Hand-over after the visit to a dealer in dolls' house furniture and gallery gifts

They want a miniature grand piano for their showcases: a short Victorian grand in white, always shown with the lid up, the front of the lid turned back and the music desk raised. Nobody will play or close it, and it needn't sound. Buyers look closely, so there must be 88 keys to count, turned legs and pedals.

- **Volume:** 60 a year, in small batches.
- **Size:** it stands beside 1:12 furniture, so it should be 100 to 130 mm wide. The compartment allows 170 mm in length and 170 mm in height, lid up.
- **Mass:** 250 g at most, to stay in the cheap parcel class once packed.
- **Standing:** on a flat glass shelf, with no rocking. The showcases get moved, so it must stay upright on a 10 degree slope in any direction. A light touch of 2 N downwards on the lid or the keys mustn't tip it over.
- **Handling:** people lift it by the case to dust it. With the case held, a pull of 10 N on a leg, or a finger's push of 10 N on the lid, its support, the desk, the legs or the pedal assembly, must neither break anything nor leave it bent.
- **Surroundings:** dry, heated rooms.
- **Cost:** 110 euros ex works, painted and packed.

Our supplier is a small model-making workshop. It can spend at most 500 euros on tooling for the whole job, and one person does all the assembly with hand tools.

No standard applies, and the shelf is the only thing that it has to fit.

The designer's answer:

**What the brief comes down to**

This is an ornament with no working parts. Four things can go wrong: it looks coarse, it tips, a slender part snaps in the hand, or it gets too heavy. The load cases are its own weight, 2 N from above standing free, and 10 N on any exposed part with the case held.

**1. Width: 116 mm**

A short grand is about 1.4 m wide, which at 1:12 gives 116 mm over the bottom moulding. The piano is then 152 mm long, 154 mm high and 225 g before paint and glue. Scaling it up to the permitted 130 mm would multiply the mass by (130/116)³ = 1.4, to about 317 g, and the height would pass 170 mm.

A true 1:12 keyboard would be about 102 mm wide, but only 98 mm is free between the cheeks. The 52 naturals have a pitch of 1.65 mm, nearer 1:14, which leaves room for a plain block at each end.

**2. Open for good**

A working lid hinge with a 1 mm pin and 1 mm walls is 3 mm across. On a 3.5 mm rim it would show, and it adds handwork for a movement that nobody uses. So everything is glued in the open position, and the folded-back flap is one piece with the lid.

The lid stands at 35 degrees. At 45 degrees the piano would be about 168 mm high, only 2 mm under the limit.

**3. Printed pieces, hollow case**

Even a simple injection mould costs some thousands of euros, against 500 allowed. Resin printing needs no tooling and gives fine scrolls and grooves.

The case could be a solid block, but its plan is over 100 cm², so 33 mm of height would weigh over 380 g. It is a hollow rim instead, 3.5 mm thick with a 2 mm floor. A separate frame, with a 2 mm deck and 4 mm bars, rests on a ledge inside.

**4. The lid's triangle**

- The lid's lower edge bears on the spine, the straight side of the case. Two tabs, 10 x 1.5 x 3 mm, sit in closed mortises and stop it sliding.
- The prop runs from a socket on the frame to a seat under the lid, at 87.5 degrees to the lid, so it works almost purely in compression.
- The seat is 3.9 mm wide and 3 mm deep in a 3.2 mm plate. It lies under the folded flap, where the total thickness is 4.8 mm.
- With 10 N on the lid's free edge, 107 mm from the spine, the prop 76 mm up the slope takes 10 × cos 35° × 107/76 = 11.5 N.

The prop is the most exposed slender part. Resin snaps where nylon bends, so it is sintered nylon (PA12), and nowhere thinner than 3.5 mm. A 2.2 mm tip would look more slender, but with a 10 N push on the prop's upper half I estimate about 50 MPa near such a tip, and PA12 yields at about 48, so it might keep a slight bend. At 3.5 mm the same push gives at most 10 × 58/4/4.21 = 34 MPa, even with ends free to turn. With glued ends, and taken at tip diameter all along, the prop buckles at 4π² × 1700 × 7.37/58² = 147 N.

**5. Three feet, and a lyre that hangs clear**

Four feet would need trimming to stop them rocking; three can't rock. Two legs stand 89 mm apart near the keys and one stands under the tail.

The pedal lyre hangs from the floor of the case and clears the shelf by 2 mm, so the piano stands on its legs alone.

Each leg has two pegs, 18 mm apart, which set its block square. One socket is round. The other is a slot 1 mm longer than it is wide, because a print doesn't hold the pitch exactly. The lyre is located in the same way.

**6. Bracing the pedals and the desk**

Two straight 2 mm brass wires run from heels behind the pedal box up into slanting guides in the floor. They take a push on the pedals that would otherwise pry at the lyre's pegs. A 10 N push across the 53 mm free span gives at most 10 × 53/4/0.785 = 169 MPa, even with ends free to turn. Drawn brass wire yields above 300 MPa.

The music desk leans back 28 degrees on two struts, 1.8 mm thick. A 10 N push at its top, 25 mm up, puts about 17 N into the struts together, or under 3 MPa. The pierced panel is spared the bending at its foot.

**Making**

- **Case:** resin, printed standing on its tail, so that floor and ledge grow on edge. Supports mark the plain tail and hidden backs.
- **Frame and lid:** resin, on their straight front edges, against warping.
- **Keyboard and music shelf:** resin, face up, with supports on the hidden underside.
- **Fallboard:** resin, on its back.
- **Music desk:** resin, standing on its tab and struts, so that no support touches the carving.
- **Legs:** resin, solid, upside down. The rims and beads slope enough to need no supports.
- **Lyre:** resin, upright. The posts flare at 45 degrees into their heads.
- **Prop:** PA12, lying in the powder, with its layers along it.
- **Backstays:** brass wire, sawn to 63 mm and tumbled.
- **Bought:** the wire stock, glue, primer and paint.

All pieces are painted white before assembly, with glue faces masked, because the lid, desk and legs would shade one another from the spray. The sharps are then brushed black.

**Assembly**

1. Dry-fit all joints, then paint the pieces apart.
2. Turn the case over in a padded nest; glue in the three legs and the lyre.
3. Stand it up and check the gap under the pedal box.
4. Slide the backstays down from inside the case into their heels, and glue them where they lie.
5. Glue in the frame, keyboard, fallboard, music shelf and music desk, in that order.
6. Stand the prop dry in its socket. Set the lid's tabs in their mortises with the lid slightly high, and swing it down onto the prop's tip.
7. The closed triangle now sets both angles. Only then run thin glue into the joints.

**Check against the brief**

- **Appearance:** met. 52 naturals and 36 sharps make 88 keys, and there are three turned legs and two pedals.
- **Width 100 to 130 mm:** met, 116 mm.
- **Length and height, 170 mm each:** met, 152 and 154 mm.
- **Mass 250 g:** not yet shown. The bare pieces come to 225 g, which leaves 25 g for paint and glue; a finished piano must be weighed before release.
- **No rocking:** met, with three feet and the pedal box 2 mm clear.
- **10 degree slope:** to be tested; estimated to stand up to 23 degrees.
- **2 N touch:** to be tested. The estimate is 2.2 N at the lid's rear edge and on the keys, where the piano first rocks onto the pedal box. The margin is small.
- **10 N pull on a leg:** met. The pegs' glue carries 10/126 mm² = 0.08 MPa, and common glues hold several MPa.
- **10 N push on a leg:** to be tested. At the foot it gives only 9 MPa in the 5.6 mm neck, but the pegs and the 2 mm floor must also take 10 × 56 = 560 N·mm.
- **10 N on the backstays:** met for the wires, at most 169 MPa; their seats are to be tested with the lyre.
- **10 N on the lid, desk and lyre:** to be tested as whole pieces.
- **10 N across the prop:** met for the prop itself, at most 34 MPa against a yield of about 48; its socket and the lid's seat are to be tested with the lid.
- **Tooling 500 euros:** not costed, but there are no moulds, only a padded nest, which the workshop has yet to price.
- **One assembler with hand tools:** met. All joints are glued, and no hinge needs aligning.
- **60 a year, in dry rooms:** met. Printing needs no minimum batch, and paint is protection enough.
- **Cost 110 euros:** not costed. Printing without moulds, the one-piece lid and flap, and the lack of hinges serve it, but printing, painting, assembly and packing must be quoted before release.

Other weak spots:

- About 0.7 N from the side at desk height tips the piano when it stands free. This stays open: it is lifted for dusting, but the dealer must be asked whether it will also be touched from the side where it stands. If so, the feet must be held with display wax, as the legs' blocks already reach almost to the case's edge.
- The walls beside the lid's mortises are only 0.8 mm thick, and the prop's socket thins to about 1.2 mm at one corner. Glue ties them to the tabs and the prop, but these also pry at them, so they are still to be tested with 10 N on the lid and across the prop.

design.py (build123d, millimetres) builds the pieces and their assembly, and ends with product, the parts list, where each made piece names the folder of its shop programs. Its other words: bodies: what moves as one, the first standing still; joins: how the copies of a body hold; order: each copy with the way it comes from, and how far; carries: the load of its use; yearly: how many are made in a year; spec: the ratings, loads, sizes and flows of such a product; turn: leaves its place by turning.

FILE: design.py
"""Miniature grand piano: a fixed display model of resin prints, a nylon prop and two wire stays, painted white and glued."""
from math import cos, radians, sin

from build123d import *


GAP, PLAY, DECK_PLAY = 0.2, 0.4, 0.5  # a side: glue gap at pegs and tabs, room round the long pieces and the frame
PEG_L, BOSS_WALL, LEAD = 5, 2, 0.4  # pegs under the case, the wall of their sockets, and lead-in chamfers
SLOT_RUN = 1  # one socket of each pair is this much longer than wide, to take up the scatter of the pegs' pitch

# Case: x runs from the keys to the tail and y to the spine; heights count from its underside.
CASE_H, HALF_W, LENGTH, WALL = 33, 54, 147, 3.5
SEAM_X, SEAM_W, CORNER_X = 20.5, 0.3, 62.5
TAIL_R, HIP_R, HIP_ANGLE, HIP_RUN = 38, 34, 80, 13
MOULD_OUT, MOULD_H, MOULD_SLOPE, MOULD_NOSE, MOULD_STEP, MOULD_UNDER = 4, 4.2, (2, 3.4), 0.7, 0.6, 3.2
SLIP_X, SLIP_H, SLIP_BEAD, SLIP_BEAD_R = 3, 10.5, (2.6, 9.4), 1
LOCK_L, LOCK_W, LOCK_H = 8, 1.4, 0.4
CHEEK, CHEEK_STEP, CHEEK_BEAD, CHEEK_BORDER = 5, 0.5, 1.1, 1.3
SCROLL = [(15, 20.6), (11, 17.4), (7, 15.2), (3, 14.4), (0, 13.4), (-1.2, 11), (-0.2, 8.2), (SLIP_X, 6.4)]
ROLLS = [(13.8, 27.4, 8.2, 1.2, 0.4), (14.4, 22, 3, 1, 0.1), (1.8, 5.3, 2.2, 0.7, 0.1)]  # nose x, height, diameter, edge radius, step
CAP_X, CAP_TIP, CAP_T, CAP_SLOPE = 16, 0.8, 1.8, 2
FLOOR, BED_H, BED_SEAT, CROSS_T, CROSS_H = 2, 9, 2.5, 2, 27  # floor, key bed and cross wall
LEDGE, REBATE = 2, 1.8  # seats of the frame and the shelf
VENT_D, VENTS = 4, [(75, 25), (100, 5), (11, -30), (11, 30)]  # drains under the frame and the keyboard

# Legs; heights count from the table.
LEG_H, LEG_X, LEG_Y, TAIL_LEG = 56, 36, 44.5, (132.5, 18)
LEG_PEG_D, LEG_PEG_X = 4, 9  # two pegs set each block square to the case
BLOCK_L, BLOCK_W, BLOCK_H, BLOCK_ROUND = 28, 15, 7, 2
PLATES = [(31, 17, 2.4), (29.4, 16, 3.4)]  # steps above the block: length, width, depth
FLUTES, FLUTE_R, FLUTE_HEAD_R, FLUTE_PATH = 8, 2, 2.1, [(10.8, 29.5), (9.2, 24), (6.8, 18.2)]
# A turned outline, from the foot up: a point (r, z) is reached straight, a pair of points by an arc.
LEG_TURNING = [
    (1.7, 0), ((2.6, 1.6), (3, 3.8)), ((3.7, 5), (3.6, 6.2)), ((4.8, 8), (3.8, 9.4)), (2.6, 10), (2.6, 10.4),
    (4.4, 10.8), ((5.9, 12.7), (4.6, 14.4)), (2.8, 15.3), (2.8, 15.6), ((4, 16.4), (4.1, 18.2)),
    ((8.6, 26), (9.8, 35.4)), (8.2, 36.2), ((10.3, 39), (8.8, 41.4)), (6.2, 42.6),
    ((5.3, 44), (5.8, 45.6)), ((7.2, 46.6), (7.8, 48.2)), (5, 50)]

# Lyre and backstays; heights count from the table.
LYRE_X, POST_Y, BOX_L, BOX_W, BOX_CORNER, BOX_TOP = 29.2, 7, 14, 23, 0.4, 14
BOX_LEVELS = [(2, 1.4), (2.6, 1.4), (3.6, 0), (8.2, 0), (9, 1.5), (10.2, 1.5), (11.2, 0.3), (13, -0.3), (BOX_TOP, -1.3)]  # z, projection
HEAD_R, HEAD_H, LYRE_PEG_D = 7.5, 2, 3
POST_TURNING = [
    (3.1, BOX_TOP), ((3, 15.4), (2.5, 17)), ((3.1, 17.8), (2.4, 18.6)), (1.9, 19.2), (1.9, 20.4), (3, 20.8),
    ((4.1, 22.4), (3, 24)), (2.2, 24.4), (2.2, 25), (3.3, 25.4), ((4, 26.3), (3.3, 27.2)), (2.6, 27.6),
    ((3.6, 28.8), (3.9, 30.6)), ((3.5, 38), (2.6, 47)),
    (2.6, 49), (HEAD_R, LEG_H - HEAD_H), (HEAD_R, LEG_H)]  # flared heads, which run into each other
PEDAL_Y, PEDAL_Z, PEDAL_L, PEDAL_ROOT = 6.5, 4.4, 7.6, 1.2
PEDAL_W, PEDAL_NECK, PEDAL_T, PEDAL_EDGE, PEDAL_PAD = 3.8, 2.2, 2.4, 0.8, 220
STAY_D, STAY_X, STAY_Y, STAY_Z, STAY_LEAN = 2, 37.4, 6, 3.5, 21
STAY_L, STAY_SEAT, HEEL_R = 63, 3, 2.7  # its ends, in a heel of the box and a guide in the floor

# Keyboard of 88 fixed keys, and fallboard
NATURALS, KEY_PITCH, KEY_X, KEY_TOP = 52, 1.65, 4, 12
GROOVE_W, GROOVE_H = 0.3, 0.3  # between the naturals
SHARP_X, SHARP_W, SHARP_H, SHARP_NOSE = 6.6, 0.9, 1, 0.5
BOARD_X, BOARD_T, BOARD_TOP = 13.5, 2.5, 28.4
LIP_X, LIP_Z, LIP_H, LIP_R = 10.8, 23.5, 4.2, 1.5
RAIL_X, RAIL_TOP, RAIL_R, RAIL_GAP = 15.5, 29.4, 0.8, 0.7
HEEL_H = 1.5  # seats the fallboard against the cross wall

# Frame
DECK_TOP, DECK_T = 24, 2
BARS, BAR_X, BAR_Y, BAR_PITCH, BAR_SKEW = 4, 25, 47, 22, 14
BAR_L, BAR_W, BAR_H, BAR_EDGE, BRACE = 118, 3, 4, 1, [(48, 19.5), (90, 31)]  # their run under the shelf

# Music shelf and desk
TABLE_L, TABLE_Y, TABLE_T, TABLE_SUNK = 19, 32.5, 3.2, 0.8
TRAY_TOP, TRAY_T, TRAY_L, TRAY_FRONT, TRAY_RAIL = 30.4, 2, 22, 8, 3
DESK_X, DESK_LEAN, DESK_T = 23.8, 28, 2
DESK_TAB_W, DESK_TAB_T, STRUT_SEAT = 40, 1.6, 0.8
STRUT_Y, STRUT_UP, STRUT_X, STRUT_T = 28.5, 21, 40, 1.8
# Half of the panel, across from its middle and up from its foot: lobes of the outline, openings and carving.
DESK_LOBES = [[(31, 0), (31, 3.5), (31.4, 7), (28.4, 11.6)],
              [(28.4, 11.6), (31.4, 16), (31.4, 22), (26, 25.8), (20, 25.4), (14.6, 24.4)],
              [(14.6, 24.4), (14.4, 26.8), (11, 27.8), (5.4, 27.4)], [(5.4, 27.4), (3, 28.2), (0, 28.4)]]
DESK_HOLES = [[(3.2, 10.6), (8.2, 10.2), (7.2, 14), (3.6, 17)], [(3.8, 4), (7.2, 4), (6.8, 6.2), (4.2, 6.2)],
              [(13.4, 3.4), (21.6, 3.4), (21.4, 6.4), (19.8, 8.4)], [(22.6, 7.8), (28.2, 7), (26.4, 10)],
              [(24.4, 3.2), (28, 3.2), (27.6, 5), (24.6, 5.2)], [(10, 22), (19, 20.4), (19.4, 22.6), (12, 23.4)],
              [(21, 22.8), (21.4, 20.4), (25.2, 19.4), (24.8, 15.4), (28.2, 16.4), (28.4, 21), (25.6, 23)],
              [(6.6, 20.6), (11, 15), (10.4, 18.6)], [(16.4, 10.4), (22, 12.6), (19.4, 14.6), (17.4, 17.6)]]
DESK_EYES = [(23.8, 6.4, 3.6), (4.6, 5, 3)]  # openings on the middle line: height, width, depth
DESK_SCROLLS = [
    (1.2, [(5, 25.4), (4.6, 21), (7.6, 16.4), (9.8, 11), (8.8, 4.6)]),
    (0.9, [(9.6, 25.8), (8.2, 24), (8.8, 21.8), (12.4, 17), (13, 10), (11.6, 4.2)]),
    (1, [(14.6, 19), (15.8, 14), (14.8, 8.6)]),
    (1.2, [(15.6, 23.4), (22, 24.2), (27, 24), (30, 19.6), (28.6, 14.4), (25, 13.2)]),
    (0.9, [(23, 17.6), (20.8, 19), (19.4, 16.8)]),
    (0.9, [(16.6, 7.8), (20, 10), (25.6, 11), (29.4, 8), (29.6, 4.4)]),
    (0.8, [(22.8, 4.2), (23.6, 6.2), (26.6, 6.2)])]
DESK_KNOBS = [(12.6, 25.8, 1.5), (24.2, 13.4, 1.7), (23.4, 17.2, 1.4), (5.6, 8.2, 1.7), (2, 8.2, 1.6)]  # place, radius
HOLE_CORNER, SCROLL_SUNK, SCROLL_END, KNOB_SUNK = 0.4, 0.3, 0.1, 0.1
STRINGS, STRING_PITCH, STRING_D, STRING_FROM, STRING_L = 3, 1.7, 1.2, 8.8, 12.6

# Lid with its flap, and prop
LID_X, LID_T, LID_ANGLE, LID_LAND, LID_EDGE, LID_CORNER = 50, 3.2, 35, 1.2, 0.6, 1
TABS, TAB_L, TAB_T, TAB_H = [58, 98], 10, 1.5, 3
FLAP_L, FLAP_T, FLAP_BORDER, FLAP_SUNK = 34, 2.2, 3.5, 0.6
LOCK_RAIL_W, LOCK_RAIL_H, LOCK_RAIL_END, LOCK_RAIL_EDGE = 2, 0.7, 4, 0.5
PROP_X, PROP_Y, PROP_LEAN, PROP_BASE_R = 57.2, -47, 37.5, 2
PROP_TIP_R = 1.75  # the prop is nowhere thinner, so that a push across it leaves no bend
PROP_SEAT, PROP_SOCKET, STEP_W, STEP_H = 3, 3.5, 8, 8  # depth of its tip and its foot, and the step on the frame
PROP_TURNING = [
    (PROP_BASE_R, 0), (PROP_BASE_R, 10.6), ((2.4, 11.3), (1.9, 12)), ((2.3, 14.2), (1.8, 16.2)),
    ((2.5, 17.2), (1.75, 18.2)), (1.75, 21.6), ((2.2, 22.8), (1.75, 24)), (2.1, 24.4), (2.1, 27), (1.9, 27.4)]

# Worked out
LEGS = [(LEG_X, -LEG_Y), (LEG_X, LEG_Y), TAIL_LEG]
BED_HALF = HALF_W - CHEEK
CROSS_X = SEAM_X - CROSS_T
BAR_TOP = DECK_TOP + BAR_H
SHELF_X, SHELF_HALF = SEAM_X + GAP, HALF_W - WALL + REBATE - PLAY
LID_Y, TAB_Y = HALF_W - LID_LAND, HALF_W - WALL / 2
LID_PLANE = Plane.XY.rotated((-LID_ANGLE, 0, 0))
PROP_TO_LID = (CASE_H - BAR_TOP) * cos(radians(LID_ANGLE)) + (LID_Y - PROP_Y) * sin(radians(LID_ANGLE))
PROP_L = PROP_TO_LID / cos(radians(PROP_LEAN - LID_ANGLE)) + PROP_SEAT
PROP_FOOT = Location((PROP_X, PROP_Y, BAR_TOP), (-PROP_LEAN, 0, 0))
SIDES = (-1, 1)
STAY_FEET = [Location((STAY_X, side * STAY_Y, STAY_Z), (0, STAY_LEAN, 0)) for side in SIDES]
UP = (Align.CENTER, Align.CENTER, Align.MIN)
DOWN = (Align.CENTER, Align.CENTER, Align.MAX)
BACK = (Align.MIN, Align.CENTER)
BACK_UP = (*BACK, Align.MIN)


def wing(front, grow=0):
    """Plan of the case from x = front to the tail, grown or shrunk all round."""
    with BuildSketch() as plan:
        with BuildLine():
            sides = Polyline((CORNER_X, -HALF_W), (front, -HALF_W), (front, HALF_W), (LENGTH - TAIL_R, HALF_W))
            tail = JernArc(sides @ 1, (1, 0), TAIL_R, -90)
            hip = JernArc(tail @ 1, tail % 1, HIP_R, -HIP_ANGLE)
            run = Line(hip @ 1, hip @ 1 + (hip % 1) * HIP_RUN)
            TangentArc(run @ 1, sides @ 0, tangent=run % 1)
        make_face()
        if grow:
            offset(amount=grow)
    return plan.sketch


def turned(outline):
    """A solid of revolution about z."""
    with BuildPart() as body:
        with BuildSketch(Plane.XZ):
            with BuildLine():
                start = at = (0, outline[0][1])
                for step in outline:
                    edge = ThreePointArc(at, *step) if isinstance(step[0], tuple) else Line(at, step)
                    at = edge @ 1
                Polyline(at, (0, at.Y), start)
            make_face()
        revolve(axis=Axis.Z)
    return body.part


def cheek():
    """A scrolled arm of the case, about its own middle plane."""
    top, core = SCROLL[0][1], CHEEK / 2 - CHEEK_STEP
    with BuildPart() as arm:
        # scroll with a beaded edge, and the raised field on both sides of it
        with BuildSketch(Plane.XZ):
            with BuildLine():
                edge = Spline(*SCROLL)
                Polyline(edge @ 1, (SLIP_X, 0), (SEAM_X, 0), (SEAM_X, top), edge @ 0)
            make_face()
        extrude(amount=core, both=True)
        fillet(arm.edges().filter_by(GeomType.BSPLINE), CHEEK_BEAD)
        with BuildSketch(Plane.XZ):
            with BuildLine():
                field = Spline(*[edge @ (k / 10) + (edge % (k / 10)).rotate(Axis.Z, 90) * CHEEK_BORDER for k in range(11)])
                Polyline(field @ 1, ((field @ 1).X, 0), (SEAM_X - SEAM_W, 0), (SEAM_X - SEAM_W, top), ((field @ 0).X, top), field @ 0)
            make_face()
        extrude(amount=CHEEK / 2, both=True)
        # rolls on an upright core, under a pointed cap
        with Locations((CAP_X + CAP_SLOPE, 0)):
            Box(SEAM_X - CAP_X - CAP_SLOPE, 2 * core, CASE_H, align=BACK_UP)
        for nose, height, d, edge_r, step in ROLLS:
            with BuildPart() as roll:
                with BuildSketch(Plane.XZ):
                    with Locations((nose, height)):
                        SlotOverall(SEAM_X + d - nose, d, align=BACK)
                extrude(amount=CHEEK / 2 - step, both=True)
                fillet(roll.edges().filter_by(Plane.XZ), edge_r)
                split(bisect_by=Plane.YZ.offset(SEAM_X), keep=Keep.BOTTOM)
        with BuildSketch(Plane.XZ):
            Polygon((CAP_X, CASE_H), (CAP_X, CASE_H - CAP_TIP), (CAP_X + CAP_SLOPE, CASE_H - CAP_T),
                    (SEAM_X, CASE_H - CAP_T), (SEAM_X, CASE_H), align=None)
        extrude(amount=CHEEK / 2, both=True)
        # raised field on both sides of the large roll
        nose, height, d = ROLLS[0][:3]
        with BuildSketch(Plane.XZ):
            with Locations((nose + CHEEK_BORDER, height)):
                SlotOverall(SEAM_X + d - nose, d - 2 * CHEEK_BORDER, align=BACK)
            split(bisect_by=Plane.YZ.offset(SEAM_X), keep=Keep.BOTTOM)
        extrude(amount=CHEEK / 2, both=True)
    return arm.part


def socket_plan(grow):
    """Plan of the pegs of legs and lyre, grown all round: a round seat locates each piece, and a slot in line sets it square."""
    pairs = [(LEGS, 0, LEG_PEG_X, LEG_PEG_D), ([(LYRE_X, 0)], 90, POST_Y, LYRE_PEG_D)]
    with BuildSketch() as plan:
        for places, angle, half_pitch, d in pairs:
            with Locations(*places), Locations(Rot(Z=angle)):
                with Locations((half_pitch, 0)):
                    Circle(d / 2 + grow)
                with Locations((-half_pitch, 0)):
                    SlotCenterToCenter(SLOT_RUN, d + 2 * grow)
    return plan.sketch


def make_case():
    room = wing(SEAM_X - WALL, -WALL)
    stays = [Pos(Z=-LEG_H) * foot for foot in STAY_FEET]
    with BuildPart() as guides:
        with Locations(*stays):
            Cylinder(STAY_D / 2 + BOSS_WALL, STAY_L, align=UP)
        split(bisect_by=Plane.XY)
    with BuildPart() as case:
        # bottom moulding: a sloping top, a round nose and a step under it
        with BuildSketch(Plane.XY.offset(MOULD_STEP)):
            add(wing(SLIP_X, MOULD_OUT))
        extrude(amount=MOULD_H - MOULD_STEP)
        top = case.faces().sort_by(Axis.Z)[-1]
        chamfer(top.edges(), MOULD_SLOPE[1], MOULD_SLOPE[0], reference=top)
        fillet([e for level in case.edges().filter_by(Plane.XY).group_by(Axis.Z)[:2] for e in level], MOULD_NOSE)
        with BuildSketch():
            add(wing(SLIP_X, MOULD_UNDER))
        extrude(amount=MOULD_STEP)
        # rim; key slip with its bead and lock plate, key bed and cross wall; cheeks
        with BuildSketch():
            add(wing(SEAM_X))
        extrude(amount=CASE_H)
        with BuildSketch(Plane.XZ):
            Polygon((SLIP_X, 0), (SEAM_X, 0), (SEAM_X, CROSS_H), (CROSS_X, CROSS_H), (CROSS_X, BED_H),
                    (KEY_X - GAP, BED_H), (KEY_X - GAP, SLIP_H), (SLIP_X, SLIP_H), align=None)
            with Locations(SLIP_BEAD):
                Circle(SLIP_BEAD_R)
        extrude(amount=BED_HALF + CHEEK_STEP, both=True)
        with Locations((KEY_X - GAP - LOCK_W, 0, SLIP_H + LOCK_H)):
            Box(LOCK_W, LOCK_L, SLIP_BEAD_R, align=(*BACK, Align.MAX))
        with Locations(*[(0, side * (HALF_W - CHEEK / 2)) for side in SIDES]):
            add(cheek())
        # hollows, the frame's ledge and the shelf's rebate
        with BuildSketch(Plane.XY.offset(FLOOR)):
            add(room)
            with Locations((KEY_X + BED_SEAT, 0)):
                Rectangle(CROSS_X - KEY_X - 2 * BED_SEAT, 2 * (BED_HALF - BED_SEAT), align=BACK)
        extrude(amount=CASE_H, mode=Mode.SUBTRACT)
        with BuildSketch(Plane.XY.offset(DECK_TOP - DECK_T)):
            add(room)
            add(wing(SEAM_X - WALL, -WALL - LEDGE), mode=Mode.SUBTRACT)
        extrude(amount=-LEDGE)
        with Locations((SEAM_X, 0, CASE_H - TABLE_T)):
            Box(TABLE_L + 2 * GAP, 2 * (SHELF_HALF + PLAY), TABLE_T, align=BACK_UP, mode=Mode.SUBTRACT)
        # sockets in bosses, slanting guides for the backstays, drains, and mortises in the spine for the lid's tabs
        extrude(socket_plan(BOSS_WALL), PEG_L + BOSS_WALL)
        extrude(socket_plan(GAP), PEG_L + PLAY, mode=Mode.SUBTRACT)
        add(guides.part)
        with Locations(*stays):
            Cylinder(STAY_D / 2 + GAP, STAY_L, align=UP, mode=Mode.SUBTRACT)
        with Locations(*VENTS):
            Cylinder(VENT_D / 2, FLOOR, align=UP, mode=Mode.SUBTRACT)
        with Locations(*[(x, TAB_Y, CASE_H) for x in TABS]):
            Box(TAB_L + 2 * GAP, TAB_T + 2 * GAP, TAB_H + PLAY, align=DOWN, mode=Mode.SUBTRACT)
    return case.part


def make_frame():
    deck = wing(SEAM_X - WALL, -WALL - DECK_PLAY)
    foot = Pos(Z=-DECK_TOP) * PROP_FOOT
    # step with a slanting socket, on whose floor the prop stands
    with BuildPart() as step:
        with Locations((PROP_X, DECK_PLAY + WALL - HALF_W)):
            Box(STEP_W, STEP_W, STEP_H, align=(Align.CENTER, Align.MIN, Align.MIN))
        split(bisect_by=Plane(foot).offset(PROP_SOCKET), keep=Keep.BOTTOM)
        with Locations(foot):
            Cylinder(PROP_BASE_R + GAP, PROP_L, align=UP, mode=Mode.SUBTRACT)
    with BuildPart() as frame:
        # bars and the brace between the two longest
        with BuildSketch():
            with Locations(*[(BAR_X, BAR_Y - k * BAR_PITCH) for k in range(BARS)]):
                Rectangle(BAR_L, BAR_W, rotation=-BAR_SKEW, align=BACK)
            SlotArc(Edge.make_line(*BRACE), BAR_W)
        extrude(amount=BAR_H)
        fillet(frame.edges().group_by(Axis.Z)[-1], BAR_EDGE)
        add(step.part)
        extrude(deck, STEP_H, dir=(0, 0, 1), mode=Mode.INTERSECT)
        extrude(deck, DECK_T, dir=(0, 0, -1))
    return frame.part


def make_keyboard():
    top = KEY_TOP - BED_H
    gaps = [(NATURALS / 2 - k) * KEY_PITCH for k in range(NATURALS + 1)]
    # the lowest key is an A, and no sharp follows a B or an E
    sharps = [y for k, y in enumerate(gaps[1:-1]) if "ABCDEFG"[k % 7] not in "BE"]
    with BuildPart() as keys:
        Box(CROSS_X - GAP - KEY_X, 2 * (BED_HALF - PLAY), top, align=BACK_UP)
        with Locations(*[(0, y, top - GROOVE_H) for y in gaps]):
            Box(BOARD_X - GAP - KEY_X, GROOVE_W, GROOVE_H, align=BACK_UP, mode=Mode.SUBTRACT)
        with Locations(*[(SHARP_X - KEY_X, y, top - GROOVE_H) for y in sharps]):
            Box(BOARD_X - GAP - SHARP_X, SHARP_W, SHARP_H + GROOVE_H, align=BACK_UP)
        chamfer(keys.edges().group_by(Axis.Z)[-1].group_by(Axis.X)[0], SHARP_NOSE)
    return keys.part


def make_fallboard():
    with BuildPart() as fallboard:
        # name board, rounded lip, front rail and heel
        with BuildSketch(Plane.XZ) as section:
            with Locations((BOARD_X, KEY_TOP)):
                Rectangle(BOARD_T, BOARD_TOP - KEY_TOP, align=Align.MIN)
            with Locations((LIP_X, LIP_Z)):
                RectangleRounded(BOARD_X + BOARD_T - LIP_X, LIP_H, LIP_R, align=Align.MIN)
            with Locations((RAIL_X, CROSS_H)):
                Rectangle(SEAM_X - RAIL_GAP - RAIL_X, RAIL_TOP - CROSS_H, align=Align.MIN)
            with Locations((BOARD_X, CROSS_H - HEEL_H)):
                Rectangle(CROSS_X - BOARD_X, HEEL_H, align=Align.MIN)
            fillet(section.vertices().group_by(Axis.Y)[-1], RAIL_R)
        extrude(amount=BED_HALF - PLAY, both=True)
    return fallboard.part


def make_music_shelf():
    tray = TRAY_TOP - CASE_H
    with BuildPart() as shelf:
        # two side tables, a step below the rim; their ends fill its rebates
        with BuildSketch():
            Rectangle(TABLE_L, 2 * SHELF_HALF, align=BACK)
            Rectangle(TABLE_L, 2 * TABLE_Y, align=BACK, mode=Mode.SUBTRACT)
        extrude(amount=-TABLE_T)
        Box(TABLE_L, 2 * (HALF_W - WALL), TABLE_SUNK, align=(*BACK, Align.MAX), mode=Mode.SUBTRACT)
        # the sunk tray between them, open behind the desk
        with BuildSketch(Plane.XY.offset(tray)):
            Rectangle(TRAY_L, 2 * (TABLE_Y + TRAY_RAIL), align=BACK)
            with Locations((TRAY_FRONT, 0)):
                Rectangle(TRAY_L - TRAY_FRONT - TRAY_RAIL, 2 * (STRUT_Y - TRAY_RAIL), align=BACK, mode=Mode.SUBTRACT)
        extrude(amount=-TRAY_T)
        # slot for the desk's tab and seats for its struts
        with Locations((DESK_X - GAP - SHELF_X, 0, tray - TRAY_T)):
            Box(DESK_TAB_T + 2 * GAP, DESK_TAB_W + 2 * GAP, TRAY_T, align=BACK_UP, mode=Mode.SUBTRACT)
        with Locations(*[(STRUT_X - SHELF_X, side * STRUT_Y, tray) for side in SIDES]):
            Box(STRUT_T + 2 * GAP, STRUT_T + 2 * GAP, STRUT_SEAT + GAP, align=DOWN, mode=Mode.SUBTRACT)
    return shelf.part

def desk_panel():
    """The pierced panel, lying with its carved face at z = 0: scrolls round a lyre."""
    with BuildPart() as panel:
        with BuildSketch():
            with BuildLine():
                for lobe in DESK_LOBES:
                    Spline(*lobe)
                Polyline(DESK_LOBES[-1][-1], (0, 0), DESK_LOBES[0][0])
            make_face()
            for hole in DESK_HOLES:
                with BuildSketch(mode=Mode.SUBTRACT) as opening:
                    Polygon(*hole, align=None)
                    fillet(opening.vertices(), HOLE_CORNER)
            for height, width, depth in DESK_EYES:
                with Locations((0, height)):
                    Ellipse(width / 2, depth / 2, mode=Mode.SUBTRACT)
        extrude(amount=-DESK_T)
        for r, points in DESK_SCROLLS:
            with BuildLine(Plane.XY.offset(-SCROLL_SUNK)) as path:
                ThreePointArc(*points) if len(points) == 3 else Spline(*points)
            with BuildSketch(Plane(path.line @ 0, x_dir=(0, 0, -1), z_dir=path.line % 0)):
                Circle(r)
            sweep()
            with Locations(path.line @ 0, path.line @ 1):
                Sphere(r + SCROLL_END)
        for x, y, r in DESK_KNOBS:
            with Locations((x, y, -KNOB_SUNK)):
                Sphere(r)
        mirror(about=Plane.YZ)
        with Locations((0, STRING_FROM)), GridLocations(STRING_PITCH, 0, STRINGS, 1):
            Cylinder(STRING_D / 2, STRING_L, rotation=(-90, 0, 0), align=UP)
    return panel.part


def make_music_desk():
    lean = radians(DESK_LEAN)
    face = Plane((0, 0, 0), x_dir=(0, -1, 0), z_dir=(-cos(lean), 0, sin(lean)))
    head = [face.from_local_coords((0, STRUT_UP + way * STRUT_T, -DESK_T / 2)) for way in (1, -1)]
    front, back = STRUT_X - DESK_X - STRUT_T / 2, STRUT_X - DESK_X + STRUT_T / 2
    with BuildPart() as desk:
        add(face * desk_panel())
        split(bisect_by=Plane.XY)
        Box(DESK_TAB_T, DESK_TAB_W, TRAY_T, align=(*BACK, Align.MAX))
        # two struts, with upright feet
        with BuildSketch(*[Plane.XZ.offset(side * STRUT_Y) for side in SIDES]):
            Polygon((front, 0), (front, -STRUT_SEAT), (back, -STRUT_SEAT), (back, 0), *[(p.X, p.Z) for p in head], align=None)
        extrude(amount=STRUT_T / 2, both=True)
    return desk.part


def flap():
    """The front of the lid, folded back on it."""
    with BuildPart() as leaf:
        with BuildSketch():
            RectangleRounded(FLAP_L, 2 * HALF_W, LID_CORNER, align=BACK)
        extrude(amount=FLAP_T)
        fillet(leaf.edges().filter_by(Plane.XY), LID_EDGE)
        # sunk field inside the border, and the lock rail on its free edge
        with BuildSketch(Plane.XY.offset(FLAP_T)):
            with Locations((FLAP_BORDER, 0)):
                Rectangle(FLAP_L - 2 * FLAP_BORDER, 2 * (HALF_W - FLAP_BORDER), align=BACK)
        extrude(amount=-FLAP_SUNK, taper=45, mode=Mode.SUBTRACT)
        with Locations((FLAP_L - FLAP_BORDER, 0, FLAP_T)):
            Box(LOCK_RAIL_W, 2 * (HALF_W - LOCK_RAIL_END), LOCK_RAIL_H, align=BACK_UP)
        fillet(leaf.edges().group_by(Axis.Z)[-1], LOCK_RAIL_EDGE)
    return leaf.part


def make_lid():
    """With its flap, in its open pose, about the line where its underside meets the spine."""
    with BuildPart() as lid:
        with BuildSketch(LID_PLANE) as plan:
            with Locations((0, -LID_Y)):
                add(wing(LID_X))
            fillet(plan.vertices().sort_by(Axis.X)[:3], LID_CORNER)
        extrude(amount=LID_T)
        fillet(lid.faces().filter_by(LID_PLANE).edges(), LID_EDGE)
        with Locations(LID_PLANE), Locations((LID_X, -LID_Y, LID_T)):
            add(flap())
        # land and tabs on the spine, and the prop's seat with its lead-in
        split(bisect_by=Plane.XY)
        with Locations(*[(x, TAB_Y - LID_Y, -TAB_H) for x in TABS]):
            Box(TAB_L, TAB_T, TAB_H + LID_T, align=UP)
        chamfer(lid.edges().group_by(Axis.Z)[0], LEAD)
        with Locations(Pos(0, -LID_Y, -CASE_H) * PROP_FOOT):
            Cylinder(PROP_TIP_R + GAP, PROP_L, align=UP, mode=Mode.SUBTRACT)
        chamfer(lid.edges(Select.LAST).filter_by(GeomType.ELLIPSE), LEAD)
    return lid.part


def make_prop():
    """Straight and round, so that it fits whichever way it is turned."""
    return turned([*PROP_TURNING, (PROP_TIP_R, PROP_L - PROP_SEAT - PROP_TIP_R), (PROP_TIP_R, PROP_L)])


def make_leg():
    with BuildPart() as flute:
        with BuildLine(Plane.XZ) as path:
            ThreePointArc(*FLUTE_PATH)
        with BuildSketch(Plane(path.line @ 0, z_dir=path.line % 0)):
            Circle(FLUTE_R)
        sweep()
        with Locations(path.line @ 0):
            Sphere(FLUTE_HEAD_R)
    with BuildPart() as leg:
        # stepped block with its pegs, then the fluted turning
        with Locations((0, 0, LEG_H)):
            Box(BLOCK_L, BLOCK_W, BLOCK_H, align=DOWN)
            fillet(leg.edges().group_by(Axis.Z)[0], BLOCK_ROUND)
            for plate in PLATES:
                Box(*plate, align=DOWN)
            with GridLocations(2 * LEG_PEG_X, 0, 2, 1):
                Cylinder(LEG_PEG_D / 2, PEG_L, align=UP)
        chamfer(leg.edges().group_by(Axis.Z)[-1], LEAD)
        add(turned(LEG_TURNING))
        with PolarLocations(0, FLUTES, start_angle=180 / FLUTES):
            add(flute.part, mode=Mode.SUBTRACT)
    return leg.part


def make_lyre():
    with BuildPart() as pedal:
        with BuildSketch():
            with BuildLine():
                pad = CenterArc((PEDAL_W / 2 - PEDAL_L, 0), PEDAL_W / 2, 180 - PEDAL_PAD / 2, PEDAL_PAD)
                TangentArc(pad @ 1, (PEDAL_ROOT, -PEDAL_NECK / 2), tangent=pad % 1)
                TangentArc(pad @ 0, (PEDAL_ROOT, PEDAL_NECK / 2), tangent=-(pad % 0))
                Line((PEDAL_ROOT, -PEDAL_NECK / 2), (PEDAL_ROOT, PEDAL_NECK / 2))
            make_face()
        extrude(amount=PEDAL_T / 2, both=True)
        fillet(pedal.edges().filter_by(GeomType.CIRCLE), PEDAL_EDGE)
    posts = [(0, side * POST_Y) for side in SIDES]
    with BuildPart() as lyre:
        # pedal box: plinth, body, cornice and hipped top
        for z, out in BOX_LEVELS:
            with BuildSketch(Plane.XY.offset(z)):
                RectangleRounded(BOX_L + 2 * out, BOX_W + 2 * out, BOX_CORNER)
        loft(ruled=True)
        with Locations(*[(-BOX_L / 2, side * PEDAL_Y, PEDAL_Z) for side in SIDES]):
            add(pedal.part)
        with Locations(*posts):
            add(turned(POST_TURNING))
        # pegs, and heels with the backstays' sockets behind the box
        with Locations((0, 0, LEG_H)), Locations(*posts):
            Cylinder(LYRE_PEG_D / 2, PEG_L, align=UP)
        chamfer(lyre.edges().group_by(Axis.Z)[-1], LEAD)
        with Locations(*[Pos(X=-LYRE_X) * foot for foot in STAY_FEET]):
            Cylinder(HEEL_R, 2 * STAY_SEAT)
            Cylinder(STAY_D / 2 + GAP, STAY_L, align=UP, mode=Mode.SUBTRACT)
        split(bisect_by=Plane.XY.offset(BOX_LEVELS[0][0]))
    return lyre.part


def make_backstay():
    """A straight length of wire."""
    with BuildPart() as stay:
        Cylinder(STAY_D / 2, STAY_L, align=UP)
    return stay.part


if __name__ == "__main__":
    leg, backstay = make_leg(), make_backstay()
    assembly = Compound(children=[
        Location((0, 0, LEG_H)) * make_case(),  # Case-1
        Location((0, 0, LEG_H + DECK_TOP)) * make_frame(),  # Frame-1
        Location((KEY_X, 0, LEG_H + BED_H)) * make_keyboard(),  # Keyboard-1
        Location((0, 0, LEG_H)) * make_fallboard(),  # Fallboard-1
        Location((SHELF_X, 0, LEG_H + CASE_H)) * make_music_shelf(),  # Music shelf-1
        Location((DESK_X, 0, LEG_H + TRAY_TOP)) * make_music_desk(),  # Music desk-1
        Location((0, LID_Y, LEG_H + CASE_H)) * make_lid(),  # Lid-1
        Location((0, 0, LEG_H)) * PROP_FOOT * make_prop(),  # Prop-1
        *[Location(place) * leg for place in LEGS],  # Leg
        Location((LYRE_X, 0, 0)) * make_lyre(),  # Lyre-1
        *[foot * backstay for foot in STAY_FEET],  # Backstay
    ])

PRINTS = ["Case", "Frame", "Keyboard", "Fallboard", "Music shelf", "Music desk", "Lid", "Leg", "Lyre"]
MATERIALS = {**dict.fromkeys(PRINTS, "resin"), "Prop": "PA12", "Backstay": "brass C260"}  # the slender pieces bend, where resin snaps
GLUED = {
    "Case-1": ["Frame-1", "Keyboard-1", "Fallboard-1", "Music shelf-1", "Lid-1", "Leg-1", "Leg-2", "Leg-3", "Lyre-1",
               "Backstay-1", "Backstay-2"],
    "Keyboard-1": ["Fallboard-1"],
    "Music shelf-1": ["Music desk-1"],
    "Frame-1": ["Prop-1"],
    "Lid-1": ["Prop-1"],
    "Lyre-1": ["Backstay-1", "Backstay-2"]}
ABOVE, BELOW, BEHIND = [0, 0, 1], [0, 0, -1], [1, 0, 0]

product = {
    "name": "Miniature grand piano",
    "yearly": 60,
    # The sharps are brushed black afterwards
    "pieces": {name: {"folder": name.lower().replace(" ", "_"), "material": material, "finish": "white paint"}
               for name, material in MATERIALS.items()},
    "bodies": {"piano": ["Case-1"]},
    "joins": [[copy, base, "glue"] for base, copies in GLUED.items() for copy in copies],
    "order": [
        {"put": ["Case-1"]},
        {"put": ["Leg-1", "Leg-2", "Leg-3"], "from": BELOW, "travel": 15},
        {"put": ["Lyre-1"], "from": BELOW, "travel": 15},
        # the stays slide down through the floor into the heels, and are glued where they lie
        {"put": ["Backstay-1", "Backstay-2"], "from": list(Plane(STAY_FEET[0]).z_dir), "travel": 95},
        {"put": ["Frame-1"], "from": ABOVE, "travel": 20},
        {"put": ["Keyboard-1"], "from": ABOVE, "travel": 30},
        {"put": ["Fallboard-1"], "from": ABOVE, "travel": 30},
        {"put": ["Music shelf-1"], "from": ABOVE, "travel": 15},
        {"put": ["Music desk-1"], "from": ABOVE, "travel": 15},
        # prop and lid go in dry: the lid is swung down on the tip, which sets both angles, and only then is glue run into the seats
        {"put": ["Prop-1"], "from": list(Plane(PROP_FOOT).z_dir), "travel": 15},
        {"put": ["Lid-1"], "turn": {"at": [0, HALF_W, LEG_H + CASE_H], "axis": [-1, 0, 0], "angle": 2.5}, "from": ABOVE, "travel": 40}],
    "carries": [{"on": ["Lid-1"], "newtons": 2}],  # a light touch, about the most that it takes standing free; in use it bears only its own weight
    "spec": {"size": [152, 116, 154], "loads": [  # with the case held in the hand: a pull on a leg, and a finger's push
        {"on": "Leg-1", "newtons": 10, "way": BELOW},
        {"on": "Lid-1", "newtons": 10, "way": BELOW},
        {"on": "Music desk-1", "newtons": 10, "way": BEHIND},
        {"on": "Lyre-1", "newtons": 10, "way": BEHIND},
        {"on": "Prop-1", "newtons": 10, "way": BEHIND},
        {"on": "Backstay-1", "newtons": 10, "way": [0, 1, 0]}]},
}
